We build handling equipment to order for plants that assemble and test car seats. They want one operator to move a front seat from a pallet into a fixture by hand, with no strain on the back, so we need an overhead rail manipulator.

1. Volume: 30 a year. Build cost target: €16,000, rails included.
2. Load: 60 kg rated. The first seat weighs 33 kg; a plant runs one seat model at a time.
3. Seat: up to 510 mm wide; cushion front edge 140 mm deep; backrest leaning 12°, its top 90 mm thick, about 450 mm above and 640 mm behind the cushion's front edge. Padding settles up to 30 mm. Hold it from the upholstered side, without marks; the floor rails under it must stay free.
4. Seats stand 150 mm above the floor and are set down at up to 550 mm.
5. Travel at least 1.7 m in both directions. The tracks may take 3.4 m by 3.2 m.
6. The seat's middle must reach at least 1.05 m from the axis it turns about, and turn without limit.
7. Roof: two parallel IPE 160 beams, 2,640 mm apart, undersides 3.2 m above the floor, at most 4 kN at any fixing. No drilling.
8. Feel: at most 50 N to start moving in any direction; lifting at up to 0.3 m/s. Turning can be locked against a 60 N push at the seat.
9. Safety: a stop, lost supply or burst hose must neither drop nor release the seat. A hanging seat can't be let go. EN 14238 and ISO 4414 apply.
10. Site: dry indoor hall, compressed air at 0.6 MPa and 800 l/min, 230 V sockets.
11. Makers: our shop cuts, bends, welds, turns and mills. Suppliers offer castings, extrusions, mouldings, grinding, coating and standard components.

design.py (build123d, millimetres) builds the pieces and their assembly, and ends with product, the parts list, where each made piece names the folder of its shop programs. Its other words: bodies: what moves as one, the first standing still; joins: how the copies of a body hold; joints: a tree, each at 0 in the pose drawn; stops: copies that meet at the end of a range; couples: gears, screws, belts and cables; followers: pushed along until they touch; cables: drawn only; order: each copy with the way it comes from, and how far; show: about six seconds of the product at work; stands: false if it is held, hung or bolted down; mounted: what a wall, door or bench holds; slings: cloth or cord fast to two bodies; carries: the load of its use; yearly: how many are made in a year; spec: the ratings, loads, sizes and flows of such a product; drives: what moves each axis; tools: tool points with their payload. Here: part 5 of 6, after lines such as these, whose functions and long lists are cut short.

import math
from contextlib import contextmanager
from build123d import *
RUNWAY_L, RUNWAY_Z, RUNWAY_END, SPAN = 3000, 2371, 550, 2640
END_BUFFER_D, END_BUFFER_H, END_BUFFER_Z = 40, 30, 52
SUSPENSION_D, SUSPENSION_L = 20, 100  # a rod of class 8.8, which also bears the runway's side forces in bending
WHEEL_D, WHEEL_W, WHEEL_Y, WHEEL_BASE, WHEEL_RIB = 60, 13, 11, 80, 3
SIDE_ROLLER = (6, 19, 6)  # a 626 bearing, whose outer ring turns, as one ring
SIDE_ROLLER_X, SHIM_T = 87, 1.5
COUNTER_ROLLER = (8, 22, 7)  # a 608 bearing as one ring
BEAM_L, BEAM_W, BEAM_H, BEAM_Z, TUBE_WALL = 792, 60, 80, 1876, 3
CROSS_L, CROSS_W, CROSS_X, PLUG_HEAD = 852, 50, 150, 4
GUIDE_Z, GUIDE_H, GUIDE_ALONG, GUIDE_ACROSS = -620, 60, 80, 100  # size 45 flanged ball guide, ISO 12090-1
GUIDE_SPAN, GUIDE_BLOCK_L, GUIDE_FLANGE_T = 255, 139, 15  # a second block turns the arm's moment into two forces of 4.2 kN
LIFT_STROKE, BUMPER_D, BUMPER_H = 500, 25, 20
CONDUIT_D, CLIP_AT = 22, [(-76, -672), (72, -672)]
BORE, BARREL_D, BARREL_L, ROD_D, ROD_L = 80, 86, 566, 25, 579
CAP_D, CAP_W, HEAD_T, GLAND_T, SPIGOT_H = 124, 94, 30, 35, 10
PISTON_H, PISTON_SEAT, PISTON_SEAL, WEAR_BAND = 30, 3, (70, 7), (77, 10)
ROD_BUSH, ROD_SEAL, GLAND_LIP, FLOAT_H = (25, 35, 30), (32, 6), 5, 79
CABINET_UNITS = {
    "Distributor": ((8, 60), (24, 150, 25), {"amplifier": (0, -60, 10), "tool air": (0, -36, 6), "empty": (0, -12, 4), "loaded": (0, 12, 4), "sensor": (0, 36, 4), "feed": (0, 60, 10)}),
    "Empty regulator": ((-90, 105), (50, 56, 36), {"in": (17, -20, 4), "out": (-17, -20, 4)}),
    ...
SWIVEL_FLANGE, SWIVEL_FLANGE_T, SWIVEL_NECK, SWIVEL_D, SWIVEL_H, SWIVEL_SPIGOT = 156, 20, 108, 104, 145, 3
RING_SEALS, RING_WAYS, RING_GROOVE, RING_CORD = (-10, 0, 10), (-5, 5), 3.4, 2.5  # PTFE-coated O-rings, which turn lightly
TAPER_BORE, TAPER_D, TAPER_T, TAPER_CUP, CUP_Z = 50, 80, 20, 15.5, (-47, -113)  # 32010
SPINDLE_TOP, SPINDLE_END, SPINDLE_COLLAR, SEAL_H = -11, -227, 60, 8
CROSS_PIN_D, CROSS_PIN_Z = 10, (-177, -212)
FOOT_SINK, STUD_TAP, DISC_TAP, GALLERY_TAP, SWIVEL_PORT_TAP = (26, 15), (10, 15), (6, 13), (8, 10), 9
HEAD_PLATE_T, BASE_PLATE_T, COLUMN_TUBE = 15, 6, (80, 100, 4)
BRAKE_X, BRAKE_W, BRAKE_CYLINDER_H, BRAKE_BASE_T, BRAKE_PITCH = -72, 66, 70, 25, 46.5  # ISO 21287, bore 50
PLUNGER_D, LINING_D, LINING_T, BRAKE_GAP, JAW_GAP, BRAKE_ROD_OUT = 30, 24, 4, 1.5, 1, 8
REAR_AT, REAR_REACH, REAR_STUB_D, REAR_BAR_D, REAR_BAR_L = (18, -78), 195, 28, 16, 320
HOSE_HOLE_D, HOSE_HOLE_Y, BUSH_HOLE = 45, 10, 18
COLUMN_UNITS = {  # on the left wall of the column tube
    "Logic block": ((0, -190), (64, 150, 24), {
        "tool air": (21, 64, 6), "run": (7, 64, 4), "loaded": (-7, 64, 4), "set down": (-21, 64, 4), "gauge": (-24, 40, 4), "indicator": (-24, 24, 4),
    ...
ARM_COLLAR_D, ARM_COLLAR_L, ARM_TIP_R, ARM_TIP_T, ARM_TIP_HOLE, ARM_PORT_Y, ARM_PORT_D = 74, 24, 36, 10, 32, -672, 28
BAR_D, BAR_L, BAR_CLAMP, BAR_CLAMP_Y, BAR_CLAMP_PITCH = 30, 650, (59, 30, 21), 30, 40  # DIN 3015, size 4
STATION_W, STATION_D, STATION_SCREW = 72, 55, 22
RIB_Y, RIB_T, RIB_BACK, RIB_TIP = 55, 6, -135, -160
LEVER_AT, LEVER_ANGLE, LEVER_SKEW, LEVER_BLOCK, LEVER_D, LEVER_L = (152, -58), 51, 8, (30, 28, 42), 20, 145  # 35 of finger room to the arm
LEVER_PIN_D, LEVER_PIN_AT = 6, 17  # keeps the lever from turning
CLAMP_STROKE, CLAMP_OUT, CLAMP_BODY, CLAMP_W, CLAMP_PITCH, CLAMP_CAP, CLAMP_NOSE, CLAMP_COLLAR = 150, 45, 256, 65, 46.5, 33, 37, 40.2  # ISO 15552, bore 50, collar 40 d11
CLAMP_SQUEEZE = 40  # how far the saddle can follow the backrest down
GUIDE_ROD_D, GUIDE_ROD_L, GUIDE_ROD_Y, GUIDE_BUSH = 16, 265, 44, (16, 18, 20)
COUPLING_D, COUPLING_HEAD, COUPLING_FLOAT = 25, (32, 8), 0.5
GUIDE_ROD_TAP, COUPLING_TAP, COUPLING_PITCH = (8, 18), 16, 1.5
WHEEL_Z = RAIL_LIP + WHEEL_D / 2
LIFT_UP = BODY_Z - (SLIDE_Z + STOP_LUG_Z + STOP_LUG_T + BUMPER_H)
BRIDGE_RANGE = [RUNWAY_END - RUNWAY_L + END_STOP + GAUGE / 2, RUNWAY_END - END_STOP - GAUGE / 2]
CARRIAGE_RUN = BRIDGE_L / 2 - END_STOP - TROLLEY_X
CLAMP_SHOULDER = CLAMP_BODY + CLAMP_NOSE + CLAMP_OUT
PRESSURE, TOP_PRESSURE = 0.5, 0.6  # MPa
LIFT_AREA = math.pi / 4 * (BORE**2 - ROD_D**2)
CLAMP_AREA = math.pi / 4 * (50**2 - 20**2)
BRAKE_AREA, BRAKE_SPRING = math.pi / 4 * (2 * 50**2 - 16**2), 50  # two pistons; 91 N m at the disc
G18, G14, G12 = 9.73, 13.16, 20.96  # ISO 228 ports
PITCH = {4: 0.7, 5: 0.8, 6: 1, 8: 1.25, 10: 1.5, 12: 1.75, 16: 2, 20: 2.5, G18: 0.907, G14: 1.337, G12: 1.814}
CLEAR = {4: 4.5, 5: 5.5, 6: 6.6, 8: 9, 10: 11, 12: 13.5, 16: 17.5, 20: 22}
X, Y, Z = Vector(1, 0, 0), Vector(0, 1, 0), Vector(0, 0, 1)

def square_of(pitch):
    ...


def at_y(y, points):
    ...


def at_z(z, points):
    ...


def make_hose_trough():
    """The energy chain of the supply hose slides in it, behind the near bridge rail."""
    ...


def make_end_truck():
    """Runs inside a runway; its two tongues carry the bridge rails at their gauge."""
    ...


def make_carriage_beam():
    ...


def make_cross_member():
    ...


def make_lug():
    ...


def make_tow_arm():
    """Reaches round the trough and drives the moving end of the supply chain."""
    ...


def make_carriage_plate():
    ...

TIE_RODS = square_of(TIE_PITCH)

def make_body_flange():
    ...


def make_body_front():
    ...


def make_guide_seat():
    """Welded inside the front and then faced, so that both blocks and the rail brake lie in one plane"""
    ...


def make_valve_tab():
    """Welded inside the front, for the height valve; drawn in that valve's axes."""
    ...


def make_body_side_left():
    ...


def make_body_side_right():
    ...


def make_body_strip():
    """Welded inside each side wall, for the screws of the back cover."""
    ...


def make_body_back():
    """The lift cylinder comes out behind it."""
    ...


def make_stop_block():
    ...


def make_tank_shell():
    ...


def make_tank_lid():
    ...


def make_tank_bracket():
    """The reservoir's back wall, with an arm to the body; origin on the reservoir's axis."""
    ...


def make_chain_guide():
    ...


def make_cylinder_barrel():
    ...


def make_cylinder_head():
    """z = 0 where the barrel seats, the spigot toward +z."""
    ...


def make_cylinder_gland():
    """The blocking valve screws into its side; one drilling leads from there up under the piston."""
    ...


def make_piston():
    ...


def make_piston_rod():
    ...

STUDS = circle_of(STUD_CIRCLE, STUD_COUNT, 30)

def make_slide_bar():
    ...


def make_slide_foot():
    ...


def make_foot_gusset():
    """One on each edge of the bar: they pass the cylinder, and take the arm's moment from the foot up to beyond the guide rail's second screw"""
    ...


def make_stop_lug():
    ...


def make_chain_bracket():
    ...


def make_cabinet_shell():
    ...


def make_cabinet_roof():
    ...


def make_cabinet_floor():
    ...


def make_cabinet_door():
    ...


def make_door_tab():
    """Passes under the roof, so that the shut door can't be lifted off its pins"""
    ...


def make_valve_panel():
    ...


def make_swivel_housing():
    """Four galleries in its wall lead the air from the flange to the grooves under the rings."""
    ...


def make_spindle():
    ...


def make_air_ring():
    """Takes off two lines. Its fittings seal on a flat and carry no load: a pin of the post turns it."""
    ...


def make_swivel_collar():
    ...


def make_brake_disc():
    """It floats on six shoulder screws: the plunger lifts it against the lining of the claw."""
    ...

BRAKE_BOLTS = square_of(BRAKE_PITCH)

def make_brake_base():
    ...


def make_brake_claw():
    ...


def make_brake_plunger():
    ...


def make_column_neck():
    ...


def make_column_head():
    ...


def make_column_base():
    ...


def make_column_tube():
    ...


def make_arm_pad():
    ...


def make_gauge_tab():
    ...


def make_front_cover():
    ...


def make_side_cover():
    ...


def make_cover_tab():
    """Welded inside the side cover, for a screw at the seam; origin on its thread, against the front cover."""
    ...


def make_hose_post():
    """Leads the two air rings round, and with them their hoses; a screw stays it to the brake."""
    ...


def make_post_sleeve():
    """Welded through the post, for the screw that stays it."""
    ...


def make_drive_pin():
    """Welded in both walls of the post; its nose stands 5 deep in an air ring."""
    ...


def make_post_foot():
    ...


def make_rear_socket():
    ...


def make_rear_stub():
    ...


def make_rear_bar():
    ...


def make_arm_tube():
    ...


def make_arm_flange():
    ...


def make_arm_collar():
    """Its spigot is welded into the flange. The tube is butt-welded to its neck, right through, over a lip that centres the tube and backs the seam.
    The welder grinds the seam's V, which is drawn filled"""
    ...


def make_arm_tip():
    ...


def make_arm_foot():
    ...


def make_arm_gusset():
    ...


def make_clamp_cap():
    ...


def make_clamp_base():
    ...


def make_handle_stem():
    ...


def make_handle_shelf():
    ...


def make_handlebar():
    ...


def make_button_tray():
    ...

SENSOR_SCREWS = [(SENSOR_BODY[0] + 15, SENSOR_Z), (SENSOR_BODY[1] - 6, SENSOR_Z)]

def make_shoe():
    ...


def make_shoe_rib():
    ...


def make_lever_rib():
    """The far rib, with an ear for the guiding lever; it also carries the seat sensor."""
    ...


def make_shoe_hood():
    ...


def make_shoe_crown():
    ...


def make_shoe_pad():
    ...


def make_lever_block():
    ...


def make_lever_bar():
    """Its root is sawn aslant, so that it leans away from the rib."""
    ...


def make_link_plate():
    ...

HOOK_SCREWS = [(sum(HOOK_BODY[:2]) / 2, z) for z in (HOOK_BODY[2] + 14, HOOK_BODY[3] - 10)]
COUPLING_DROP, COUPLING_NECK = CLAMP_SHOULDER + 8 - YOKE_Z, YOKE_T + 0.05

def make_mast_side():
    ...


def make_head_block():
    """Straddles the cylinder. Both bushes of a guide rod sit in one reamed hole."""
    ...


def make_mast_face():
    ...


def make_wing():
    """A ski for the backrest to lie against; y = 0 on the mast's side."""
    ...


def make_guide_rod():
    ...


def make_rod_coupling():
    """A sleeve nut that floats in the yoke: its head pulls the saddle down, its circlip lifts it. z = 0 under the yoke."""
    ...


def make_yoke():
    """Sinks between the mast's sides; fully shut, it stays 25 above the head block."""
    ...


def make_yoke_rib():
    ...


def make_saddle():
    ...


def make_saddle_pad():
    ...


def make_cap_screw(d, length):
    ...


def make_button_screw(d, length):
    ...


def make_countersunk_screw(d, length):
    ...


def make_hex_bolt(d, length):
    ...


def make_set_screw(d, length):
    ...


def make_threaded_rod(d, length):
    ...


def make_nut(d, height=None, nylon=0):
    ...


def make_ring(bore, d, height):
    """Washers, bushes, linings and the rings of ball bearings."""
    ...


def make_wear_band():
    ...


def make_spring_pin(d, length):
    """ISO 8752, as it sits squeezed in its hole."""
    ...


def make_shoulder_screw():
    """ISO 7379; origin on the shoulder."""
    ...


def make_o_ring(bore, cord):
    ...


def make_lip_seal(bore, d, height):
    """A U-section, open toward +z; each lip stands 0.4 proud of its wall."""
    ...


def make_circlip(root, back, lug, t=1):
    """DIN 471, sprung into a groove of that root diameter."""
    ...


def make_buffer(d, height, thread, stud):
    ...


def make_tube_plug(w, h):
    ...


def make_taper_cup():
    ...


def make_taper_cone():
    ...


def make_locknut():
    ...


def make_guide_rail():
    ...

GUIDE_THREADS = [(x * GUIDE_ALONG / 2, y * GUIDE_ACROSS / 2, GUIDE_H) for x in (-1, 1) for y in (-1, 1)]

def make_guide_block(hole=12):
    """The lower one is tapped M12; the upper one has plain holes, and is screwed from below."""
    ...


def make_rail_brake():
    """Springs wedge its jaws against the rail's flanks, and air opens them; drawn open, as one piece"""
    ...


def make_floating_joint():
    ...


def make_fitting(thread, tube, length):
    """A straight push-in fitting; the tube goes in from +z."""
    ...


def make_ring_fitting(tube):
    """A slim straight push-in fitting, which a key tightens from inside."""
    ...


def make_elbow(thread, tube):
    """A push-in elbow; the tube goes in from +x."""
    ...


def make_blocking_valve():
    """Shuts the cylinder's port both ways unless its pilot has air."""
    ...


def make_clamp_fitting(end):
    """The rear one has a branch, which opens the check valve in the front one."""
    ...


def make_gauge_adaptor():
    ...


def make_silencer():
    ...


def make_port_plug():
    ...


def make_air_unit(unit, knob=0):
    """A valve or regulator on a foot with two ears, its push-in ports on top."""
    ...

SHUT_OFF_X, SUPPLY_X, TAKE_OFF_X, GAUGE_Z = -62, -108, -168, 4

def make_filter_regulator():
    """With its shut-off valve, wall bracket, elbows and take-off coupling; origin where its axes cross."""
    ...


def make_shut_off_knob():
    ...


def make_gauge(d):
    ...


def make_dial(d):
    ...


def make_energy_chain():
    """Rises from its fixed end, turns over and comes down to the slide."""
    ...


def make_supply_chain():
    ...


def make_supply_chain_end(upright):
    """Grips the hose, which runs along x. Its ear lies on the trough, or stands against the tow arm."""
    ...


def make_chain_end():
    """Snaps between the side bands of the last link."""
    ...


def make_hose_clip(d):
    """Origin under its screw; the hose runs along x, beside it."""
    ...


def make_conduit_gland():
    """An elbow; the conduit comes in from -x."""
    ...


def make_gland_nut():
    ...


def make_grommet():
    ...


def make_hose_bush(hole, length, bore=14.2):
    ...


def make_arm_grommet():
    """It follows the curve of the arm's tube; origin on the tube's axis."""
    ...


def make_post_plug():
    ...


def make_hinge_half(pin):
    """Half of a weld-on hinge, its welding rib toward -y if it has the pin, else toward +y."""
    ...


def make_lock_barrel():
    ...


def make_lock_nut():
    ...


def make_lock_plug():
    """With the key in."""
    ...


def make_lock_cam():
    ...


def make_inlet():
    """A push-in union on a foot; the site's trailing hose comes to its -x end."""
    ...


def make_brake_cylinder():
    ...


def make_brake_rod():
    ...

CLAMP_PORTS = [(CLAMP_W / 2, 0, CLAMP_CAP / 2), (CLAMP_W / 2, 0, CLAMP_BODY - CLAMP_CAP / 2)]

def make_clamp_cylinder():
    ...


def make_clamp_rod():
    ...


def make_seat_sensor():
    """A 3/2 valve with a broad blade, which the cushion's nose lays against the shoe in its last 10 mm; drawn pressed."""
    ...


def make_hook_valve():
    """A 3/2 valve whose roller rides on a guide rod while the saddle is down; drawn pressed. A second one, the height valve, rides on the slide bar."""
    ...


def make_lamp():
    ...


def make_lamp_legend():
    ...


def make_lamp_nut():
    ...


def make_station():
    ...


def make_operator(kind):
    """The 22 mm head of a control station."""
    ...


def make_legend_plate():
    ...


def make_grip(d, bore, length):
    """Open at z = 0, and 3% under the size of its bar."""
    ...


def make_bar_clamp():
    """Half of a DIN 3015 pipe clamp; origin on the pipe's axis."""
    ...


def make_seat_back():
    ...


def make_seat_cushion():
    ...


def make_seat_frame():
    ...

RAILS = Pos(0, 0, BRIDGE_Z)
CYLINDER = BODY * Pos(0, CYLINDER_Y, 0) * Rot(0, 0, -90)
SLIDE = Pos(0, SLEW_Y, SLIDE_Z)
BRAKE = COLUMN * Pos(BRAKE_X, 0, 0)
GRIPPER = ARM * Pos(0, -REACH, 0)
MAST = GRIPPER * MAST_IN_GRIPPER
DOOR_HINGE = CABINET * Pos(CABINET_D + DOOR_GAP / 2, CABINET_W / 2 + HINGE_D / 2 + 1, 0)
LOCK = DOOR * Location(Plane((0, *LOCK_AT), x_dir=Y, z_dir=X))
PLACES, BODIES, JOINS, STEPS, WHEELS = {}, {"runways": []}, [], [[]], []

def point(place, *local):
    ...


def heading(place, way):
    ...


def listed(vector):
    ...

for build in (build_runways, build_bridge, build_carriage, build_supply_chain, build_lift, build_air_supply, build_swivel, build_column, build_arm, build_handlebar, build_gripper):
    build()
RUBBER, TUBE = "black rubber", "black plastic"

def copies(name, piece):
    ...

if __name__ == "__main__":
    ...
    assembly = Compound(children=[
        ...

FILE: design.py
        *copies("End truck", make_end_truck()),  # End truck
        *copies("Hose trough", make_hose_trough()),  # Hose trough
        *copies("Tow arm", make_tow_arm()),  # Tow arm
        *copies("Carriage beam", make_carriage_beam()),  # Carriage beam
        *copies("Cross member", make_cross_member()),  # Cross member
        *copies("Lug", make_lug()),  # Lug
        *copies("Carriage plate", make_carriage_plate()),  # Carriage plate
        *copies("Body flange", make_body_flange()),  # Body flange
        *copies("Body front", make_body_front()),  # Body front
        *copies("Guide seat", make_guide_seat()),  # Guide seat
        *copies("Valve tab", make_valve_tab()),  # Valve tab
        *copies("Body side left", make_body_side_left()),  # Body side left
        *copies("Body side right", make_body_side_right()),  # Body side right
        *copies("Body strip", make_body_strip()),  # Body strip
        *copies("Body back", make_body_back()),  # Body back
        *copies("Stop block", make_stop_block()),  # Stop block
        *copies("Reservoir shell", make_tank_shell()),  # Reservoir shell
        *copies("Reservoir lid", make_tank_lid()),  # Reservoir lid
        *copies("Reservoir bracket", make_tank_bracket()),  # Reservoir bracket
        *copies("Chain guide", make_chain_guide()),  # Chain guide
        *copies("Cylinder barrel", make_cylinder_barrel()),  # Cylinder barrel
        *copies("Cylinder head", make_cylinder_head()),  # Cylinder head
        *copies("Cylinder gland", make_cylinder_gland()),  # Cylinder gland

        *copies("Piston", make_piston()),  # Piston
        *copies("Piston rod", make_piston_rod()),  # Piston rod
        *copies("Slide bar", make_slide_bar()),  # Slide bar
        *copies("Slide foot", make_slide_foot()),  # Slide foot
        *copies("Foot gusset", make_foot_gusset()),  # Foot gusset
        *copies("Stop lug", make_stop_lug()),  # Stop lug
        *copies("Chain bracket", make_chain_bracket()),  # Chain bracket
        *copies("Cabinet shell", make_cabinet_shell()),  # Cabinet shell
        *copies("Cabinet roof", make_cabinet_roof()),  # Cabinet roof
        *copies("Cabinet floor", make_cabinet_floor()),  # Cabinet floor
        *copies("Cabinet door", make_cabinet_door()),  # Cabinet door
        *copies("Door tab", make_door_tab()),  # Door tab
        *copies("Valve panel", make_valve_panel()),  # Valve panel
        *copies("Swivel housing", make_swivel_housing()),  # Swivel housing
        *copies("Spindle", make_spindle()),  # Spindle
        *copies("Air ring", make_air_ring()),  # Air ring
        *copies("Swivel collar", make_swivel_collar()),  # Swivel collar
        *copies("Brake disc", make_brake_disc()),  # Brake disc
        *copies("Brake base", make_brake_base()),  # Brake base
        *copies("Brake claw", make_brake_claw()),  # Brake claw
        *copies("Brake plunger", make_brake_plunger()),  # Brake plunger
        *copies("Column neck", make_column_neck()),  # Column neck
        *copies("Column head", make_column_head()),  # Column head
        *copies("Column base", make_column_base()),  # Column base
        *copies("Column tube", make_column_tube()),  # Column tube
        *copies("Arm pad", make_arm_pad()),  # Arm pad
        *copies("Gauge tab", make_gauge_tab()),  # Gauge tab
        *copies("Front cover", make_front_cover()),  # Front cover
        *copies("Side cover", make_side_cover()),  # Side cover
        *copies("Cover tab", make_cover_tab()),  # Cover tab
        *copies("Hose post", make_hose_post()),  # Hose post
        *copies("Drive pin", make_drive_pin()),  # Drive pin
        *copies("Post sleeve", make_post_sleeve()),  # Post sleeve
        *copies("Post foot", make_post_foot()),  # Post foot
        *copies("Rear socket", make_rear_socket()),  # Rear socket
        *copies("Rear stub", make_rear_stub()),  # Rear stub
        *copies("Rear bar", make_rear_bar()),  # Rear bar
        *copies("Arm tube", make_arm_tube()),  # Arm tube
        *copies("Arm flange", make_arm_flange()),  # Arm flange
        *copies("Arm collar", make_arm_collar()),  # Arm collar
        *copies("Arm tip", make_arm_tip()),  # Arm tip
        *copies("Arm foot", make_arm_foot()),  # Arm foot
        *copies("Arm gusset", make_arm_gusset()),  # Arm gusset
        *copies("Clamp cap", make_clamp_cap()),  # Clamp cap
        *copies("Clamp base", make_clamp_base()),  # Clamp base
        *copies("Handle stem", make_handle_stem()),  # Handle stem
        *copies("Handle shelf", make_handle_shelf()),  # Handle shelf
        *copies("Handlebar", make_handlebar()),  # Handlebar
        *copies("Button tray", make_button_tray()),  # Button tray
        *copies("Shoe", make_shoe()),  # Shoe
        *copies("Shoe rib", make_shoe_rib()),  # Shoe rib
        *copies("Lever rib", make_lever_rib()),  # Lever rib
        *copies("Shoe hood", make_shoe_hood()),  # Shoe hood
        *copies("Shoe crown", make_shoe_crown()),  # Shoe crown
        *copies("Shoe pad", make_shoe_pad()),  # Shoe pad
        *copies("Lever block", make_lever_block()),  # Lever block
        *copies("Lever bar", make_lever_bar()),  # Lever bar
        *copies("Link plate", make_link_plate()),  # Link plate
        *copies("Mast side", make_mast_side()),  # Mast side
        *copies("Head block", make_head_block()),  # Head block
        *copies("Mast face", make_mast_face()),  # Mast face
        *copies("Wing", make_wing()),  # Wing
        *copies("Guide rod", make_guide_rod()),  # Guide rod
        *copies("Rod coupling", make_rod_coupling()),  # Rod coupling
        *copies("Yoke", make_yoke()),  # Yoke
        *copies("Yoke rib", make_yoke_rib()),  # Yoke rib
        *copies("Saddle", make_saddle()),  # Saddle
        *copies("Saddle pad", make_saddle_pad()),  # Saddle pad
        *copies("Cap screw M4x8", make_cap_screw(4, 8)),  # Cap screw M4x8
        *copies("Cap screw M4x12", make_cap_screw(4, 12)),  # Cap screw M4x12
        *copies("Cap screw M5x8", make_cap_screw(5, 8)),  # Cap screw M5x8
        *copies("Cap screw M5x10", make_cap_screw(5, 10)),  # Cap screw M5x10
        *copies("Cap screw M5x12", make_cap_screw(5, 12)),  # Cap screw M5x12
        *copies("Cap screw M6x12", make_cap_screw(6, 12)),  # Cap screw M6x12
        *copies("Cap screw M6x16", make_cap_screw(6, 16)),  # Cap screw M6x16
        *copies("Cap screw M6x40", make_cap_screw(6, 40)),  # Cap screw M6x40
        *copies("Cap screw M6x55", make_cap_screw(6, 55)),  # Cap screw M6x55
        *copies("Cap screw M8x25", make_cap_screw(8, 25)),  # Cap screw M8x25
        *copies("Cap screw M8x30", make_cap_screw(8, 30)),  # Cap screw M8x30
        *copies("Cap screw M8x40", make_cap_screw(8, 40)),  # Cap screw M8x40
        *copies("Cap screw M8x50", make_cap_screw(8, 50)),  # Cap screw M8x50
        *copies("Cap screw M10x25", make_cap_screw(10, 25)),  # Cap screw M10x25
        *copies("Cap screw M10x75", make_cap_screw(10, 75)),  # Cap screw M10x75
        *copies("Cap screw M12x30", make_cap_screw(12, 30)),  # Cap screw M12x30
        *copies("Cap screw M12x35", make_cap_screw(12, 35)),  # Cap screw M12x35
        *copies("Cap screw M16x30", make_cap_screw(16, 30)),  # Cap screw M16x30
        *copies("Button screw M4x10", make_button_screw(4, 10)),  # Button screw M4x10
        *copies("Button screw M5x8", make_button_screw(5, 8)),  # Button screw M5x8
        *copies("Button screw M5x10", make_button_screw(5, 10)),  # Button screw M5x10
        *copies("Button screw M5x12", make_button_screw(5, 12)),  # Button screw M5x12
        *copies("Button screw M5x16", make_button_screw(5, 16)),  # Button screw M5x16
        *copies("Button screw M5x20", make_button_screw(5, 20)),  # Button screw M5x20
        *copies("Button screw M5x30", make_button_screw(5, 30)),  # Button screw M5x30
        *copies("Button screw M6x10", make_button_screw(6, 10)),  # Button screw M6x10
        *copies("Button screw M6x16", make_button_screw(6, 16)),  # Button screw M6x16
        *copies("Button screw M8x20", make_button_screw(8, 20)),  # Button screw M8x20
        *copies("Button screw M8x35", make_button_screw(8, 35)),  # Button screw M8x35
        *copies("Button screw M8x50", make_button_screw(8, 50)),  # Button screw M8x50
        *copies("Button screw M10x25", make_button_screw(10, 25)),  # Button screw M10x25
        *copies("Button screw M10x35", make_button_screw(10, 35)),  # Button screw M10x35
        *copies("Countersunk screw M4x12", make_countersunk_screw(4, 12)),  # Countersunk screw M4x12
        *copies("Countersunk screw M12x35", make_countersunk_screw(12, 35)),  # Countersunk screw M12x35
        *copies("Bolt M8x30", make_hex_bolt(8, 30)),  # Bolt M8x30
        *copies("Bolt M10x20", make_hex_bolt(10, 20)),  # Bolt M10x20
        *copies("Bolt M12x20", make_hex_bolt(12, 20)),  # Bolt M12x20
        *copies("Bolt M12x25", make_hex_bolt(12, 25)),  # Bolt M12x25
        *copies("Bolt M12x35", make_hex_bolt(12, 35)),  # Bolt M12x35
        *copies("Set screw M5x6", make_set_screw(5, 6)),  # Set screw M5x6
        *copies("Set screw M8x8", make_set_screw(8, 8)),  # Set screw M8x8
        *copies("Suspension rod", make_threaded_rod(SUSPENSION_D, SUSPENSION_L)),  # Suspension rod
        *copies("Tie rod", make_threaded_rod(10, 630)),  # Tie rod
        *copies("Stud M10x55", make_threaded_rod(10, 55)),  # Stud M10x55
        *copies("Nut M20", make_nut(SUSPENSION_D)),  # Nut M20
        *copies("Lock nut M5", make_nut(5, nylon=1.5)),  # Lock nut M5
        *copies("Lock nut M6", make_nut(6, nylon=1.8)),  # Lock nut M6
        *copies("Lock nut M8", make_nut(8, nylon=2.4)),  # Lock nut M8
        *copies("Lock nut M10", make_nut(10, nylon=3)),  # Lock nut M10
        *copies("Jam nut M16", make_nut(16, 8)),  # Jam nut M16
        *copies("Washer M12", make_ring(13, 24, 2.5)),  # Washer M12
        *copies("Washer M10", make_ring(10.5, 20, 2)),  # Washer M10
        *copies("Wheel bearing inner ring", make_ring(12, 17.1, 8)),  # Wheel bearing inner ring
        *copies("Wheel bearing outer ring", make_ring(17.3, 28, 8)),  # Wheel bearing outer ring
        *copies("Side roller", make_ring(*SIDE_ROLLER)),  # Side roller
        *copies("Counter roller", make_ring(*COUNTER_ROLLER)),  # Counter roller
        *copies("Cap O-ring", make_o_ring(75.5, 2.5)),  # Cap O-ring
        *copies("Swivel O-ring", make_o_ring(99, RING_CORD)),  # Swivel O-ring
        *copies("Heavy washer M8", make_ring(8.4, 30, 5)),  # Heavy washer M8
        *copies("Shim ring", make_ring(6.1, 10, SHIM_T)),  # Shim ring
        *copies("Counter shim", make_ring(8.1, 12, SHIM_T)),  # Counter shim
        *copies("Circlip 12", make_circlip(11.5, 1.8, 3.3)),  # Circlip 12
        *copies("Circlip 16", make_circlip(15.2, 2.2, 3.7)),  # Circlip 16
        *copies("Circlip 25", make_circlip(23.9, 3, 4.4, 1.2)),  # Circlip 25
        *copies("End buffer", make_buffer(END_BUFFER_D, END_BUFFER_H, 8, 12)),  # End buffer
        *copies("Heavy washer M12", make_ring(13, 35, 5)),  # Heavy washer M12
        *copies("Cross pin", make_spring_pin(CROSS_PIN_D, 65)),  # Cross pin
        *copies("Lever pin", make_spring_pin(LEVER_PIN_D, 20)),  # Lever pin
        *copies("Shoulder screw", make_shoulder_screw()),  # Shoulder screw
        *copies("Bonded seal", make_ring(12.7, 18, 1.5)),  # Bonded seal
        *copies("Tip bush", make_hose_bush(ARM_TIP_HOLE, ARM_TIP_T, 27)),  # Tip bush
        *copies("Bumper", make_buffer(BUMPER_D, BUMPER_H, 6, 10)),  # Bumper
        *copies("Beam plug", make_tube_plug(BEAM_W, BEAM_H)),  # Beam plug
        *copies("Cross plug", make_tube_plug(CROSS_W, CROSS_W)),  # Cross plug
        *copies("Air inlet", make_inlet()),  # Air inlet
        *copies("Guide rail", make_guide_rail()),  # Guide rail
        *copies("Guide block", make_guide_block()),  # Guide block
        *copies("Upper guide block", make_guide_block(CLEAR[10])),  # Upper guide block
        *copies("Rail brake", make_rail_brake()),  # Rail brake
        *copies("Rod seal", make_lip_seal(ROD_D, *ROD_SEAL)),  # Rod seal
        *copies("Piston seal", make_lip_seal(PISTON_SEAL[0], BORE, PISTON_SEAL[1])),  # Piston seal
        *copies("Wear band", make_wear_band()),  # Wear band
        *copies("Rod bush", make_ring(ROD_BUSH[0] + 0.02, ROD_BUSH[1] + 0.05, ROD_BUSH[2])),  # Rod bush
        *copies("Guide bush", make_ring(GUIDE_BUSH[0] + 0.03, GUIDE_BUSH[1] + 0.05, GUIDE_BUSH[2])),  # Guide bush
        *copies("Floating joint", make_floating_joint()),  # Floating joint
        *copies("Ring fitting", make_ring_fitting(6)),  # Ring fitting
        *copies("Ring pilot fitting", make_ring_fitting(4)),  # Ring pilot fitting
        *copies("Brake fitting", make_fitting(G18, 6, 22)),  # Brake fitting
        *copies("Gauge adaptor", make_gauge_adaptor()),  # Gauge adaptor
        *copies("Elbow", make_elbow(G18, 6)),  # Elbow
        *copies("Small elbow", make_elbow(G18, 4)),  # Small elbow
        *copies("Clamp elbow", make_clamp_fitting("rear")),  # Clamp elbow
        *copies("Clamp check valve", make_clamp_fitting("front")),  # Clamp check valve
        *copies("Silencer", make_silencer()),  # Silencer
        *copies("Port plug", make_port_plug()),  # Port plug
        *copies("Distributor", make_air_unit(CABINET_UNITS["Distributor"])),  # Distributor
        *copies("Empty regulator", make_air_unit(CABINET_UNITS["Empty regulator"], knob=56)),  # Empty regulator
        *copies("Loaded regulator", make_air_unit(CABINET_UNITS["Loaded regulator"], knob=56)),  # Loaded regulator
        *copies("Selector valve", make_air_unit(CABINET_UNITS["Selector valve"])),  # Selector valve
        *copies("Flow amplifier", make_air_unit(CABINET_UNITS["Flow amplifier"])),  # Flow amplifier
        *copies("Supply sensor", make_air_unit(CABINET_UNITS["Supply sensor"])),  # Supply sensor
        *copies("Line sensor", make_air_unit(CABINET_UNITS["Line sensor"])),  # Line sensor
        *copies("Set-down sensor", make_air_unit(CABINET_UNITS["Set-down sensor"])),  # Set-down sensor
        *copies("Lock valve", make_air_unit(CABINET_UNITS["Lock valve"])),  # Lock valve
        *copies("Lowering valve", make_air_unit(CABINET_UNITS["Lowering valve"])),  # Lowering valve
        *copies("Blocking valve", make_blocking_valve()),  # Blocking valve
        *copies("Logic block", make_air_unit(COLUMN_UNITS["Logic block"])),  # Logic block
        *copies("Brake valve", make_air_unit(COLUMN_UNITS["Brake valve"])),  # Brake valve
        *copies("Clamp valve", make_air_unit(COLUMN_UNITS["Clamp valve"])),  # Clamp valve
        *copies("Filter regulator", make_filter_regulator()),  # Filter regulator
        *copies("Shut-off knob", make_shut_off_knob()),  # Shut-off knob
        *copies("Supply gauge", make_gauge(50)),  # Supply gauge
        *copies("Supply dial", make_dial(50)),  # Supply dial
        *copies("Tool gauge", make_gauge(40)),  # Tool gauge
        *copies("Tool dial", make_dial(40)),  # Tool dial
        *copies("Energy chain", make_energy_chain()),  # Energy chain
        *copies("Chain end", make_chain_end()),  # Chain end
        *copies("Supply chain", make_supply_chain()),  # Supply chain
        *copies("Supply chain foot", make_supply_chain_end(upright=False)),  # Supply chain foot
        *copies("Supply chain driver", make_supply_chain_end(upright=True)),  # Supply chain driver
        *copies("Conduit clip", make_hose_clip(CONDUIT_D)),  # Conduit clip
        *copies("Conduit gland", make_conduit_gland()),  # Conduit gland
        *copies("Gland nut", make_gland_nut()),  # Gland nut
        *copies("Grommet", make_grommet()),  # Grommet
        *copies("Hose bush", make_hose_bush(BUSH_HOLE, 11.5)),  # Hose bush
        *copies("Long hose bush", make_hose_bush(BUSH_HOLE, HEAD_PLATE_T)),  # Long hose bush
        *copies("Arm grommet", make_arm_grommet()),  # Arm grommet
        *copies("Post plug", make_post_plug()),  # Post plug
        *copies("Hinge pin half", make_hinge_half(pin=True)),  # Hinge pin half
        *copies("Hinge socket half", make_hinge_half(pin=False)),  # Hinge socket half
        *copies("Lock barrel", make_lock_barrel()),  # Lock barrel
        *copies("Lock plug", make_lock_plug()),  # Lock plug
        *copies("Lock cam", make_lock_cam()),  # Lock cam
        *copies("Lock nut", make_lock_nut()),  # Lock nut
        *copies("Taper bearing cup", make_taper_cup()),  # Taper bearing cup
        *copies("Taper bearing cone", make_taper_cone()),  # Taper bearing cone
        *copies("Spindle locknut", make_locknut()),  # Spindle locknut
        *copies("Shaft seal", make_lip_seal(SPINDLE_COLLAR, TAPER_D, SEAL_H)),  # Shaft seal
        *copies("Brake cylinder", make_brake_cylinder()),  # Brake cylinder
        *copies("Brake rod", make_brake_rod()),  # Brake rod
        *copies("Brake lining", make_ring(0, LINING_D, LINING_T)),  # Brake lining
        *copies("Indicator", make_lamp()),  # Indicator
        *copies("Indicator legend", make_lamp_legend()),  # Indicator legend
        *copies("Indicator nut", make_lamp_nut()),  # Indicator nut
        *copies("Control station", make_station()),  # Control station
        *copies("Stop button", make_operator("stop")),  # Stop button
        *copies("Selector knob", make_operator("selector")),  # Selector knob
        *copies("Push button", make_operator("push")),  # Push button
        *copies("Legend plate", make_legend_plate()),  # Legend plate
        *copies("Bar clamp", make_bar_clamp()),  # Bar clamp
        *copies("Bar grip", make_grip(36, BAR_D, 175)),  # Bar grip
        *copies("Lever grip", make_grip(28, LEVER_D, LEVER_L)),  # Lever grip
        *copies("Rear grip", make_grip(22, REAR_BAR_D, REAR_BAR_L - 15)),  # Rear grip
        *copies("Clamp cylinder", make_clamp_cylinder()),  # Clamp cylinder
        *copies("Clamp rod", make_clamp_rod()),  # Clamp rod
        *copies("Seat sensor", make_seat_sensor()),  # Seat sensor
        *copies("Hook valve", make_hook_valve()),  # Hook valve
        *copies("Seat cushion", make_seat_cushion()),  # Seat cushion
        *copies("Seat back", make_seat_back()),  # Seat back
        *copies("Seat frame", make_seat_frame()),  # Seat frame
    ])

STEEL, STRONG_STEEL, SHEET_STEEL, SHAFT_STEEL, STAINLESS = "mild steel S235", "structural steel S355", "steel DC01", "steel C45", "stainless steel 304"
ROD_STEEL, ALUMINIUM, EXTRUSION = "hardened shaft steel", "aluminium 6061-T6", "aluminium 6063-T6"
ORANGE, YELLOW, OCHRE, GREY, DARK, PALE = "#ec6a12 paint", "#dcc014 paint", "#c99a0e paint", "#cfcdd0 paint", "#45464c paint", "#b4bd8e paint"
ZINC, ANODISED, BRIGHT, POLISHED = "zinc steel", "anodised aluminium", "aluminium", "stainless steel"
BLACK, SLATE, RED, GRIP, CLOTH = "black plastic", "#3c3d42 plastic", "#d2283c plastic", "#2b2b30 rubber", "#1b1b1e fabric"
GUIDE = "profile rail 45, 930 long, with two flanged carriages, 77.6 kN"
AIR_SET = "filter-regulator, 5 micron, 14 and 10 mm push-in, G1/8 gauge port, with lockable shut-off valve and take-off coupling"
CHAIN = "energy chain 62 x 26, R50, 32 links, with end brackets"
SUPPLY_CHAIN = "energy chain 24 x 26, R50, 47 links, for lying on its side, with end brackets"
LOCK_NAME = "cam lock 19 x 20, cam 40, with key"
BRAKE_UNIT = "compact tandem air cylinder 50 x 5, single acting, spring return, 2235 N at 6 bar"
CLAMP_UNIT = "ISO air cylinder 50 x 150, magnetic piston, 1178 N at 6 bar"
STATION = "pneumatic control station, 3/2 valve with 22 mm operator"
SEAT_CENTRE = point(GRIPPER, -130, 0, -130)


def made(folder, material, finish, **more):
    return {"folder": folder, "material": material, "finish": finish, **more}


def bought(name, material, finish, grams, **more):
    return {"bought": name, "material": material, "finish": finish, "grams": grams, **more}


def male(d, length, top=0, pitch=None):
    return [{"male": True, "d": d, "pitch": pitch or PITCH[d], "from": [0, 0, top], "to": [0, 0, top - length]}]


def female(d, points, way, depth, pitch=None):
    return [{"male": False, "d": d, "pitch": pitch or PITCH[d], "from": list(p), "to": listed(Vector(p) + way * depth)} for p in points]


def joint(name, kind, on, moves, place, way, **more):
    return {"name": name, "type": kind, "on": on, "moves": moves, "at": listed(place.position), "axis": listed(heading(place, way)), **more}


product = {
    "name": "Overhead-rail air-balanced manipulator with seat gripper",
    "yearly": 30,
    "pieces": {
        "Runway": made("runway", EXTRUSION, ANODISED),
        "Bridge rail": made("bridge_rail", EXTRUSION, ANODISED),
        "End block": made("end_block", ALUMINIUM, BRIGHT),
        "End plate": made("end_plate", STEEL, ZINC),
        "Slot plate": made("slot_plate", STEEL, ZINC),
        "Hanger angle": made("hanger_angle", STRONG_STEEL, DARK),
        "Suspension foot": made("suspension_foot", STEEL, ZINC),
        "Clamp channel": made("clamp_channel", STRONG_STEEL, ZINC),
        "Beam claw": made("beam_claw", STEEL, ZINC),
        "Trolley web": made("trolley_web", STRONG_STEEL, DARK),
        "Trolley cheek": made("trolley_cheek", STRONG_STEEL, DARK),
        "Axle": made("axle", SHAFT_STEEL, "blackened steel"),
        "Wheel": made("wheel", "PA6", "white plastic"),
        "Carriage pin": made("carriage_pin", SHAFT_STEEL, ZINC),
        "Hanger pin": made("hanger_pin", SHAFT_STEEL, ZINC),
        "End truck": made("end_truck", STRONG_STEEL, ZINC),
        "Hose trough": made("hose_trough", "aluminium 5052-H32", BRIGHT),
        "Tow arm": made("tow_arm", STEEL, ORANGE),
        "Carriage beam": made("carriage_beam", STEEL, ORANGE),
        "Cross member": made("cross_member", STEEL, ORANGE),
        "Lug": made("lug", STEEL, ORANGE),
        "Carriage plate": made("carriage_plate", STEEL, ORANGE),
        "Body flange": made("body_flange", STEEL, ORANGE),
        "Body front": made("body_front", STEEL, ORANGE),
        "Guide seat": made("guide_seat", STEEL, ORANGE),
        "Valve tab": made("valve_tab", STEEL, ORANGE),
        "Body side left": made("body_side_left", STEEL, ORANGE),
        "Body side right": made("body_side_right", STEEL, ORANGE),
        "Body strip": made("body_strip", STEEL, ORANGE),
        "Body back": made("body_back", SHEET_STEEL, ORANGE),
        "Stop block": made("stop_block", STEEL, ZINC),
        "Reservoir shell": made("tank_shell", STEEL, ORANGE),
        "Reservoir lid": made("tank_lid", STEEL, ORANGE),
        "Reservoir bracket": made("tank_bracket", STEEL, ORANGE),
        "Chain guide": made("chain_guide", STEEL, ZINC),
        "Cylinder barrel": made("cylinder_barrel", ALUMINIUM, ANODISED),
        "Cylinder head": made("cylinder_head", ALUMINIUM, BRIGHT, threads=female(10, at_z(0, TIE_RODS), -Z, HEAD_T)),
        "Cylinder gland": made("cylinder_gland", ALUMINIUM, BRIGHT),
        "Piston": made("piston", ALUMINIUM, BRIGHT),
        "Piston rod": made("piston_rod", ROD_STEEL, "chrome"),
        "Slide bar": made("slide_bar", STRONG_STEEL, ORANGE),
        "Slide foot": made("slide_foot", STEEL, ORANGE, threads=female(STUD_TAP[0], at_z(0, STUDS), Z, STUD_TAP[1])),
        "Foot gusset": made("foot_gusset", STRONG_STEEL, ORANGE),
        "Stop lug": made("stop_lug", STEEL, ORANGE),
        "Chain bracket": made("chain_bracket", STEEL, ZINC),
        "Cabinet shell": made("cabinet_shell", SHEET_STEEL, GREY),
        "Cabinet roof": made("cabinet_roof", SHEET_STEEL, GREY),
        "Cabinet floor": made("cabinet_floor", SHEET_STEEL, GREY),
        "Cabinet door": made("cabinet_door", SHEET_STEEL, GREY),
        "Door tab": made("door_tab", SHEET_STEEL, GREY),
        "Valve panel": made("valve_panel", ALUMINIUM, BRIGHT),
        "Swivel housing": made("swivel_housing", SHAFT_STEEL, ZINC),
        "Spindle": made("spindle", "alloy steel 42CrMo4", "blackened steel"),
        "Air ring": made("air_ring", ALUMINIUM, YELLOW),
        "Swivel collar": made("swivel_collar", ALUMINIUM, BRIGHT),
        "Brake disc": made("brake_disc", STAINLESS, POLISHED),
        "Brake base": made("brake_base", STEEL, DARK),
        "Brake claw": made("brake_claw", STEEL, DARK),
        "Brake plunger": made("brake_plunger", "brass C360", "brass"),
        "Column neck": made("column_neck", STRONG_STEEL, YELLOW),
        "Column head": made("column_head", STEEL, OCHRE),
        "Column base": made("column_base", STEEL, OCHRE),
        "Column tube": made("column_tube", STRONG_STEEL, YELLOW),
        "Arm pad": made("arm_pad", STEEL, YELLOW),
        "Gauge tab": made("gauge_tab", STEEL, YELLOW),
        "Front cover": made("front_cover", SHEET_STEEL, OCHRE),
        "Side cover": made("side_cover", SHEET_STEEL, OCHRE),
        "Cover tab": made("cover_tab", STEEL, OCHRE),
        "Hose post": made("hose_post", STEEL, PALE),
        "Drive pin": made("drive_pin", STRONG_STEEL, OCHRE),
        "Post sleeve": made("post_sleeve", STEEL, PALE),
        "Post foot": made("post_foot", STEEL, PALE),
        "Rear socket": made("rear_socket", STEEL, YELLOW),
        "Rear stub": made("rear_stub", STEEL, OCHRE),
        "Rear bar": made("rear_bar", STRONG_STEEL, OCHRE),
        "Arm tube": made("arm_tube", STRONG_STEEL, YELLOW),
        "Arm flange": made("arm_flange", STEEL, YELLOW),
        "Arm collar": made("arm_collar", STRONG_STEEL, YELLOW),
        "Arm tip": made("arm_tip", STRONG_STEEL, YELLOW),
        "Arm foot": made("arm_foot", STRONG_STEEL, YELLOW),
        "Arm gusset": made("arm_gusset", STEEL, YELLOW),
        "Clamp cap": made("clamp_cap", STEEL, YELLOW),
        "Clamp base": made("clamp_base", STEEL, YELLOW),
        "Handle stem": made("handle_stem", STEEL, YELLOW),
        "Handle shelf": made("handle_shelf", STRONG_STEEL, YELLOW),
        "Handlebar": made("handlebar", STEEL, YELLOW),
        "Button tray": made("button_tray", SHEET_STEEL, OCHRE),
        "Shoe": made("shoe", STRONG_STEEL, OCHRE),
        "Shoe rib": made("shoe_rib", STRONG_STEEL, OCHRE),
        "Lever rib": made("lever_rib", STRONG_STEEL, OCHRE),
        "Shoe hood": made("shoe_hood", STEEL, OCHRE),
        "Shoe crown": made("shoe_crown", STEEL, OCHRE),
        "Shoe pad": made("shoe_pad", "rubber NBR", RUBBER),
        "Lever block": made("lever_block", STEEL, YELLOW),
        "Lever bar": made("lever_bar", STEEL, YELLOW),
        "Link plate": made("link_plate", STAINLESS, POLISHED),
        "Mast side": made("mast_side", STAINLESS, POLISHED),
        "Head block": made("head_block", ALUMINIUM, BRIGHT),
        "Mast face": made("mast_face", ALUMINIUM, BRIGHT),
        "Wing": made("wing", STAINLESS, POLISHED),
        "Guide rod": made("guide_rod", ROD_STEEL, "chrome"),
        "Rod coupling": made("rod_coupling", SHAFT_STEEL, ZINC, threads=female(COUPLING_TAP, [(0, 0, COUPLING_DROP)], Z, COUPLING_NECK + COUPLING_HEAD[1] - COUPLING_DROP, COUPLING_PITCH)),
        "Yoke": made("yoke", STEEL, OCHRE),
        "Yoke rib": made("yoke_rib", STEEL, OCHRE),
        "Saddle": made("saddle", STRONG_STEEL, OCHRE),
        "Saddle pad": made("saddle_pad", "rubber NBR", RUBBER),
        "Cap screw M4x8": {"bought": "ISO4762 M4x8", "finish": ZINC},
        "Cap screw M4x12": {"bought": "ISO4762 M4x12", "finish": ZINC},
        "Cap screw M5x8": {"bought": "ISO4762 M5x8", "finish": ZINC},
        "Cap screw M5x10": {"bought": "ISO4762 M5x10", "finish": ZINC},
        "Cap screw M5x12": {"bought": "ISO4762 M5x12", "finish": ZINC},
        "Cap screw M6x12": {"bought": "ISO4762 M6x12", "finish": ZINC},
        "Cap screw M6x16": {"bought": "ISO4762 M6x16", "finish": ZINC},
        "Cap screw M6x40": {"bought": "ISO4762 M6x40", "finish": ZINC},
        "Cap screw M6x55": {"bought": "ISO4762 M6x55", "finish": ZINC},
        "Cap screw M8x25": {"bought": "ISO4762 M8x25", "finish": ZINC},
        "Cap screw M8x30": {"bought": "ISO4762 M8x30", "finish": ZINC},
        "Cap screw M8x40": {"bought": "ISO4762 M8x40", "finish": ZINC},
        "Cap screw M8x50": {"bought": "ISO4762 M8x50", "finish": ZINC},
        "Cap screw M10x25": {"bought": "ISO4762 M10x25", "finish": ZINC},
        "Cap screw M10x75": {"bought": "ISO4762 M10x75", "finish": ZINC},
        "Cap screw M12x30": {"bought": "ISO4762 M12x30", "finish": ZINC},
        "Cap screw M12x35": {"bought": "ISO4762 M12x35", "finish": ZINC},
        "Cap screw M16x30": {"bought": "ISO4762 M16x30", "finish": ZINC},
        "Button screw M4x10": {"bought": "ISO7380 M4x10", "finish": ZINC},
        "Button screw M5x8": {"bought": "ISO7380 M5x8", "finish": ZINC},
        "Button screw M5x10": {"bought": "ISO7380 M5x10", "finish": ZINC},
        "Button screw M5x12": {"bought": "ISO7380 M5x12", "finish": ZINC},
        "Button screw M5x16": {"bought": "ISO7380 M5x16", "finish": ZINC},
        "Button screw M5x20": {"bought": "ISO7380 M5x20", "finish": ZINC},
        "Button screw M5x30": {"bought": "ISO7380 M5x30", "finish": ZINC},
        "Button screw M6x10": {"bought": "ISO7380 M6x10", "finish": ZINC},
        "Button screw M6x16": {"bought": "ISO7380 M6x16", "finish": ZINC},
        "Button screw M8x20": {"bought": "ISO7380 M8x20", "finish": ZINC},
        "Button screw M8x35": {"bought": "ISO7380 M8x35", "finish": ZINC},
        "Button screw M8x50": {"bought": "ISO7380 M8x50", "finish": "blackened steel"},
        "Button screw M10x25": {"bought": "ISO7380 M10x25", "finish": ZINC},
        "Button screw M10x35": {"bought": "ISO7380 M10x35", "finish": ZINC},
        "Countersunk screw M4x12": {"bought": "ISO10642 M4x12", "finish": ZINC},
        "Countersunk screw M12x35": {"bought": "ISO10642 M12x35", "finish": ZINC},
        "Bolt M8x30": {"bought": "ISO4017 M8x30", "finish": ZINC},
        "Bolt M10x20": {"bought": "ISO4017 M10x20", "finish": ZINC},
        "Bolt M12x20": {"bought": "ISO4017 M12x20", "finish": ZINC},
        "Bolt M12x25": {"bought": "ISO4017 M12x25", "finish": ZINC},
        "Bolt M12x35": {"bought": "ISO4017 M12x35", "finish": ZINC},
        "Set screw M5x6": {"bought": "ISO4026 M5x6", "finish": ZINC},
        "Set screw M8x8": {"bought": "ISO4026 M8x8", "finish": ZINC},
        "Suspension rod": {"bought": "ROD M20x100"},  # DIN 976, class 8.8
        "Tie rod": {"bought": "ROD M10x630"},
        "Stud M10x55": {"bought": "ROD M10x55"},
        "Nut M20": {"bought": "ISO4032 M20"},
        "Lock nut M5": {"bought": "ISO7040 M5"},
        "Lock nut M6": {"bought": "ISO7040 M6"},
        "Lock nut M8": {"bought": "ISO7040 M8"},
        "Lock nut M10": {"bought": "ISO7040 M10"},
        "Jam nut M16": {"bought": "ISO4035 M16x1.5"},
        "Washer M12": {"bought": "ISO7089 M12"},
        "Washer M10": {"bought": "ISO7089 M10"},
        "Wheel bearing inner ring": {"bought": "BEARING 6001"},
        "Wheel bearing outer ring": {"bought": "BEARING 6001"},
        "Side roller": {"bought": "BEARING 626"},
        "Counter roller": {"bought": "BEARING 608", "finish": "blackened steel"},
        "Cap O-ring": {"bought": "ORING 75.5x2.5"},
        "Swivel O-ring": {"bought": "ORING 99x2.5"},
        "Heavy washer M8": bought("heavy washer 8.4 x 30 x 5", "steel", ZINC, 25),
        "Shim ring": bought("shim ring DIN 988 6 x 10 x 1.5", "steel", ZINC, 0.6),
        "Counter shim": bought("shim ring 8 x 12 x 1.5", "steel", ZINC, 0.7),
        "Circlip 12": bought("shaft circlip DIN 471 12 x 1, groove 11.5 x 1.1", "spring steel", "blackened spring steel", 0.5, flexible=True),
        "Circlip 16": bought("shaft circlip DIN 471 16 x 1, groove 15.2 x 1.1", "spring steel", "blackened spring steel", 0.7, flexible=True),
        "Circlip 25": bought("shaft circlip DIN 471 25 x 1.2, groove 23.9 x 1.3", "spring steel", "blackened spring steel", 1.9, flexible=True),
        "End buffer": bought("cellular polyurethane buffer 40 x 30 with steel face and M8 stud", "rubber", RUBBER, 45, threads=male(8, 12)),
        "Heavy washer M12": bought("heavy washer DIN 6340 M12", "steel", ZINC, 33),
        "Cross pin": bought("spring pin ISO 8752 10 x 65", "spring steel", "blackened spring steel", 25),
        "Lever pin": bought("spring pin ISO 8752 6 x 20", "spring steel", "blackened spring steel", 3),
        "Shoulder screw": bought("shoulder screw ISO 7379 8 x 8, M6", "steel", "blackened steel", 10, threads=male(6, 11)),
        "Bonded seal": bought("bonded seal M12, 12.7 x 18 x 1.5", "steel", ZINC, 1),
        "Tip bush": bought("rubber hose bush, 27 bore, 32 hole, 10 long", "rubber", RUBBER, 4),
        "Bumper": bought("polyurethane buffer 25 x 20 with M6 stud", "rubber", RUBBER, 19, threads=male(6, 10)),
        "Beam plug": bought("ribbed tube plug 80 x 60", "LDPE", SLATE, 24),
        "Cross plug": bought("ribbed tube plug 50 x 50", "LDPE", SLATE, 13),
        "Air inlet": bought("push-in union on a foot, 14 mm hose", "aluminium", BLACK, 190),
        "Guide rail": bought(GUIDE, "bearing steel", "ground steel", 9700),
        "Guide block": bought(GUIDE, "bearing steel", "ground steel", 2790, threads=female(12, GUIDE_THREADS, -Z, GUIDE_FLANGE_T)),
        "Upper guide block": bought(GUIDE, "bearing steel", "ground steel", 2790),
        "Rail brake": bought("spring-applied brake for a size 45 profile rail, 2600 N, opens at 0.4 MPa", "steel", "nickel", 2300),
        "Rod seal": bought("low-friction pneumatic rod seal 25 x 32 x 6", "rubber NBR", RUBBER, 2),
        "Piston seal": bought("low-friction pneumatic piston seal 80 x 70 x 7", "rubber NBR", RUBBER, 7),
        "Wear band": bought("split PTFE wear band 80 x 77 x 10", "PTFE", "brown plastic", 11, flexible=True),
        "Rod bush": bought("sintered bronze bush 25 x 35 x 30", "sintered bronze", "bronze", 93),  # the bores of the bushes are drawn as they are once pressed in
        "Guide bush": bought("wrapped PTFE-lined bush 16 x 18 x 20, ISO 3547", "steel", ZINC, 8),
        "Floating joint": bought("self-aligning rod coupler M16", "steel", ZINC, 650, threads=female(16, [(0, 0, 0)], Z, 30) + male(16, 24, FLOAT_H + 24)),
        "Ring fitting": bought("push-in fitting M6, 6 mm tube, inside hexagon, 10 bar", "brass", "nickel", 6, threads=male(6, 4)),
        "Ring pilot fitting": bought("push-in fitting M6, 4 mm tube, inside hexagon, 10 bar", "brass", "nickel", 4, threads=male(6, 4)),
        "Brake fitting": bought("push-in fitting G1/8, 6 mm tube, 10 bar", "brass", "nickel", 11, threads=male(G18, 6)),
        "Gauge adaptor": bought("female push-in adaptor G1/8, 4 mm tube", "brass", "nickel", 12, threads=female(G18, [(0, 0, 0)], Z, 7)),
        "Elbow": bought("push-in elbow G1/8, 6 mm tube, 10 bar", "brass", "nickel", 15, threads=male(G18, 6)),
        "Small elbow": bought("push-in elbow G1/8, 4 mm tube, 10 bar", "brass", "nickel", 12, threads=male(G18, 6)),
        "Clamp elbow": bought("banjo G1/4 with one-way throttle, 6 mm tube and 4 mm branch, 10 bar", "brass", "nickel", 45, threads=male(G14, 6)),
        "Clamp check valve": bought("piloted check valve with one-way throttle, banjo G1/4, 6 mm tube, 10 bar", "brass", "nickel", 50, threads=male(G14, 6)),
        "Silencer": bought("sintered filter silencer G1/2", "sintered bronze", "bronze", 60, threads=male(G12, 10)),
        "Port plug": bought("screw plug G1/8", "steel", ZINC, 7, threads=male(G18, 7)),
        "Distributor": bought("air distributor block, 6 push-in ports", "aluminium", BRIGHT, 180),
        "Empty regulator": bought("precision pressure regulator 0.01 to 0.8 MPa", "aluminium", BLACK, 300),
        "Loaded regulator": bought("precision pressure regulator 0.01 to 0.8 MPa", "aluminium", BLACK, 300),
        "Selector valve": bought("air-piloted double 3/2 selector valve, switches at 0.2 MPa", "aluminium", BRIGHT, 150),
        "Flow amplifier": bought("pilot-operated precision regulator (volume booster), 1:1, G1/2, relieves at full flow", "aluminium", BRIGHT, 600),
        "Supply sensor": bought("adjustable pneumatic pressure switch, 3/2", "aluminium", BRIGHT, 120),
        "Line sensor": bought("adjustable pneumatic pressure switch, 3/2, two outlets", "aluminium", BRIGHT, 120),
        "Set-down sensor": bought("adjustable pneumatic pressure switch, 5/2", "aluminium", BRIGHT, 130),
        "Lock valve": bought("pneumatic on-delay valve with quick exhaust, 3/2", "aluminium", BRIGHT, 120),
        "Lowering valve": bought("air-piloted 3/2 valve G1/2, normally open, with exhaust throttle", "aluminium", BRIGHT, 330),
        "Blocking valve": bought("air-piloted 2/2 blocking valve, banjo G1/2, 12 mm tube, 10 bar", "brass", "nickel", 220, threads=male(G12, 10)),
        "Logic block": bought("pneumatic two-hand logic block with manifold", "aluminium", BRIGHT, 520),
        "Brake valve": bought("air-piloted 3/2 valve G1/8", "aluminium", BRIGHT, 90),
        "Clamp valve": bought("air-piloted 5/3 valve G1/8, closed centre", "aluminium", BRIGHT, 170),
        "Filter regulator": bought(AIR_SET, "aluminium", BLACK, 950, threads=female(G18, [(0, -28, GAUGE_Z)], Y, 10)),
        "Shut-off knob": bought(AIR_SET, "PA6", RED, 12),
        "Supply gauge": bought("air gauge, 50 mm dial, 1 MPa, rear stud G1/8", "steel", BLACK, 85, threads=male(G18, 8)),
        "Supply dial": bought("air gauge, 50 mm dial, 1 MPa, rear stud G1/8", "aluminium", "white paint", 3),
        "Tool gauge": bought("air gauge, 40 mm dial, 1 MPa, rear stud G1/8", "steel", BLACK, 70, threads=male(G18, 8)),
        "Tool dial": bought("air gauge, 40 mm dial, 1 MPa, rear stud G1/8", "aluminium", DARK, 2),
        "Energy chain": bought(CHAIN, "PA6", BLACK, 380, flexible=True),
        "Chain end": bought(CHAIN, "PA6", BLACK, 20),
        "Supply chain": bought(SUPPLY_CHAIN, "PA6", BLACK, 400, flexible=True),
        "Supply chain foot": bought(SUPPLY_CHAIN, "PA6", BLACK, 25),
        "Supply chain driver": bought(SUPPLY_CHAIN, "PA6", BLACK, 25),
        "Conduit clip": bought("conduit clip 22 mm, M6", "steel", ZINC, 14),
        "Conduit gland": bought("elbow gland M25 x 1.5 for 22 mm conduit", "PA6", BLACK, 16, threads=male(25, 10, pitch=1.5)),
        "Gland nut": bought("locknut M25 x 1.5", "PA6", BLACK, 4, threads=female(25, [(0, 0, 0)], Z, 6, 1.5)),
        "Grommet": bought("hose grommet, 4.5 bore, 14 hole, 1.5 sheet", "rubber", RUBBER, 1),
        "Hose bush": bought("rubber hose bush, 14 bore, 18 hole, 11.5 long", "rubber", RUBBER, 2),
        "Long hose bush": bought("rubber hose bush, 14 bore, 18 hole, 15 long", "rubber", RUBBER, 3),
        "Arm grommet": bought("open grommet, 25 bore, 28 hole", "rubber", RUBBER, 2),
        "Post plug": bought("ribbed tube plug, 30 round", "LDPE", SLATE, 3),
        "Hinge pin half": bought("weld-on bullet hinge 10 x 48", "mild steel S235", GREY, 18),
        "Hinge socket half": bought("weld-on bullet hinge 10 x 48", "mild steel S235", GREY, 12),
        "Lock barrel": bought(LOCK_NAME, "zinc", "chrome", 22, threads=male(19, 20, pitch=1)),
        "Lock plug": bought(LOCK_NAME, "steel", ZINC, 22),
        "Lock cam": bought(LOCK_NAME, "steel", ZINC, 10),
        "Lock nut": bought(LOCK_NAME, "steel", ZINC, 3, threads=female(19, [(0, 0, 0)], Z, 3, 1)),
        "Taper bearing cup": bought("taper roller bearing 32010, 50 x 80 x 20", "bearing steel", "ground steel", 115),
        "Taper bearing cone": bought("taper roller bearing 32010, 50 x 80 x 20", "bearing steel", "ground steel", 250),
        "Spindle locknut": bought("self-locking bearing nut M50 x 1.5", "steel", "blackened steel", 180, threads=female(TAPER_BORE, [(0, 0, 0)], Z, 14, 1.5)),

        "Shaft seal": bought("radial shaft seal 60 x 80 x 8", "rubber NBR", RUBBER, 28),
        "Brake cylinder": bought(BRAKE_UNIT, "aluminium", DARK, 560, threads=female(8, at_z(0, BRAKE_BOLTS), Z, 16) + female(8, at_z(BRAKE_CYLINDER_H, BRAKE_BOLTS), -Z, 16) + female(G18, [(0, 32.5, 9)], -Y, 8)),
        "Brake rod": bought(BRAKE_UNIT, "stainless steel", POLISHED, 220, threads=female(10, [(0, 0, BRAKE_CYLINDER_H + BRAKE_ROD_OUT)], -Z, 16)),
        "Brake lining": bought("friction lining disc 24 x 4", "phenolic laminate", "brown plastic", 4),
        "Indicator": bought("pneumatic pressure indicator 22 mm, green", "PC", "#1f8a45 plastic", 18, threads=male(22, 18, pitch=1.5)),
        "Indicator legend": bought("legend holder 30 x 51 for a 22 mm indicator", "PA6", BLACK, 2),
        "Indicator nut": bought("ring nut M22 x 1.5", "PA6", BLACK, 2, threads=female(22, [(0, 0, 0)], Z, 5, 1.5)),
        "Control station": bought(STATION, "ABS", "#d5d3d6 plastic", 170, threads=female(4, [(s * STATION_SCREW, s * STATION_SCREW, 0) for s in (-1, 1)], Z, 10)),
        "Stop button": bought(STATION, "PA6", RED, 30),
        "Selector knob": bought(STATION, "PA6", BLACK, 22),
        "Push button": bought(STATION, "PA6", BLACK, 18),
        "Legend plate": bought(STATION, "ABS", "#d9c24a plastic", 1),
        "Bar clamp": bought("pipe clamp half DIN 3015, 30 mm", "aluminium", "#8b8d90 paint", 70),
        "Bar grip": bought("rubber handle grip 30 x 175", "rubber", GRIP, 70),
        "Lever grip": bought("rubber handle grip 20 x 145", "rubber", GRIP, 52),
        "Rear grip": bought("rubber handle grip 16 x 305", "rubber", GRIP, 62),
        "Clamp cylinder": bought(CLAMP_UNIT, "aluminium", ANODISED, 1290, threads=female(8, at_z(CLAMP_BODY, square_of(CLAMP_PITCH)), -Z, 16) + female(G14, CLAMP_PORTS, -X, 10)),
        "Clamp rod": bought(CLAMP_UNIT, "steel C45", "chrome", 740, threads=male(16, 32, CLAMP_SHOULDER + 32, 1.5)),
        "Seat sensor": bought("3/2 low-force lever valve, 2 N at the blade, 4 mm push-in", "aluminium", "#8b8d90 paint", 60, threads=female(4, at_y(RIB_Y, SENSOR_SCREWS), -Y, 8)),
        "Hook valve": bought("3/2 roller lever valve, 4 mm push-in", "aluminium", "#8b8d90 paint", 65, threads=female(4, at_y(RIB_Y, HOOK_SCREWS), -Y, 8)),
        "Seat cushion": bought("front car seat", "foam", CLOTH, 10000, prop=True),
        "Seat back": bought("front car seat", "foam", CLOTH, 12000, prop=True),
        "Seat frame": bought("front car seat", "steel", "black paint", 11000, prop=True),
    },
    "bodies": BODIES,
    # Screws in tapped holes are set with thread locker, and fittings with sealant, which no join names
    "joins": JOINS,
    "joints": [
        # Bridge, carriage and slew have no drives: the operator pushes them, and the slew is endless.
        joint("bridge travel", "slide", "runways", "bridge", Pos(0, 0, RUNWAY_Z + WHEEL_Z), Y, range=BRIDGE_RANGE),
        joint("carriage travel", "slide", "bridge", "carriage", RAILS * Pos(0, 0, WHEEL_Z), X, range=[-CARRIAGE_RUN, CARRIAGE_RUN]),
        joint("lift", "slide", "carriage", "slide", CYLINDER * Pos(0, 0, GUIDE_Z), Z, range=[LIFT_UP - LIFT_STROKE, LIFT_UP]),
        joint("slew", "hinge", "slide", "tool", SLIDE * Pos(0, 0, sum(CUP_Z) / 2), Z),
        joint("clamp", "slide", "tool", "saddle", MAST * Pos(0, 0, CLAMP_BODY), Z, range=[-CLAMP_SQUEEZE, CLAMP_STROKE - CLAMP_OUT]),
        joint("slew brake", "slide", "tool", "brake pad", BRAKE * Pos(0, 0, BRAKE_CYLINDER_H), Z, range=[0, BRAKE_GAP + JAW_GAP]),
        joint("disc float", "slide", "slide", "brake disc", SLIDE * Pos(0, 0, -SWIVEL_H), Z, range=[0, JAW_GAP]),
        joint("cabinet door", "hinge", "carriage", "door", DOOR_HINGE, Z, range=[0, 110], holds_by="hand", lifts_off=True),
        joint("cabinet lock", "hinge", "door", "lock", LOCK, Z, range=[-90, 0], holds_by=["Lock barrel-1", "Lock plug-1"]),
        *[joint(spin, "hinge", on, spin, hub * Pos(0, 0, WHEEL_W / 2), Z) for spin, on, hub, *_ in WHEELS],
    ],
    "stops": [
        {"joint": "lift", "at": LIFT_UP, "between": ["Bumper-1", "Body flange-1"]},
        {"joint": "lift", "at": LIFT_UP - LIFT_STROKE, "between": ["Bumper-2", "Stop block-1"]},
        {"joint": "bridge travel", "at": BRIDGE_RANGE[1], "between": ["End truck-1", "End buffer-1"]},
        {"joint": "bridge travel", "at": BRIDGE_RANGE[0], "between": ["End truck-1", "End buffer-2"]},
        {"joint": "carriage travel", "at": -CARRIAGE_RUN, "between": ["Trolley web-1", "End buffer-5"]},
        {"joint": "carriage travel", "at": CARRIAGE_RUN, "between": ["Trolley web-2", "End buffer-6"]},
    ],
    "couples": [{"follows": spin, "drive": travel, "friction": True, "between": [rail, wheel]} for spin, _, _, wheel, travel, rail in WHEELS],
    "followers": [{"joint": "disc float", "between": ["Brake disc-1", "Brake lining-2"], "toward": -1}],
    "slings": [["Energy chain-1", "carriage", "slide"], ["Supply chain-1", "bridge", "carriage"]],
    "drives": [
        # The air only balances the lift, which the hand moves; its "brake" is the rail brake. The slew brake is applied by air: the upright axis has no weight to hold.
        {"joint": "lift", "by": ["Cylinder barrel-1", "Piston-1"], "rated": round(PRESSURE * LIFT_AREA), "peak": round(TOP_PRESSURE * LIFT_AREA), "speed": 300, "brake": True},
        {"joint": "clamp", "by": ["Clamp cylinder-1", "Clamp rod-1"], "rated": round(PRESSURE * CLAMP_AREA), "peak": round(TOP_PRESSURE * CLAMP_AREA), "speed": 80},
        {"joint": "slew brake", "by": ["Brake cylinder-1", "Brake rod-1"], "rated": round(PRESSURE * BRAKE_AREA - BRAKE_SPRING), "peak": round(TOP_PRESSURE * BRAKE_AREA - BRAKE_SPRING), "speed": 20},
    ],
    "tools": [{"on": "Shoe-1", "at": listed(SEAT_CENTRE), "payload_kg": 60}],
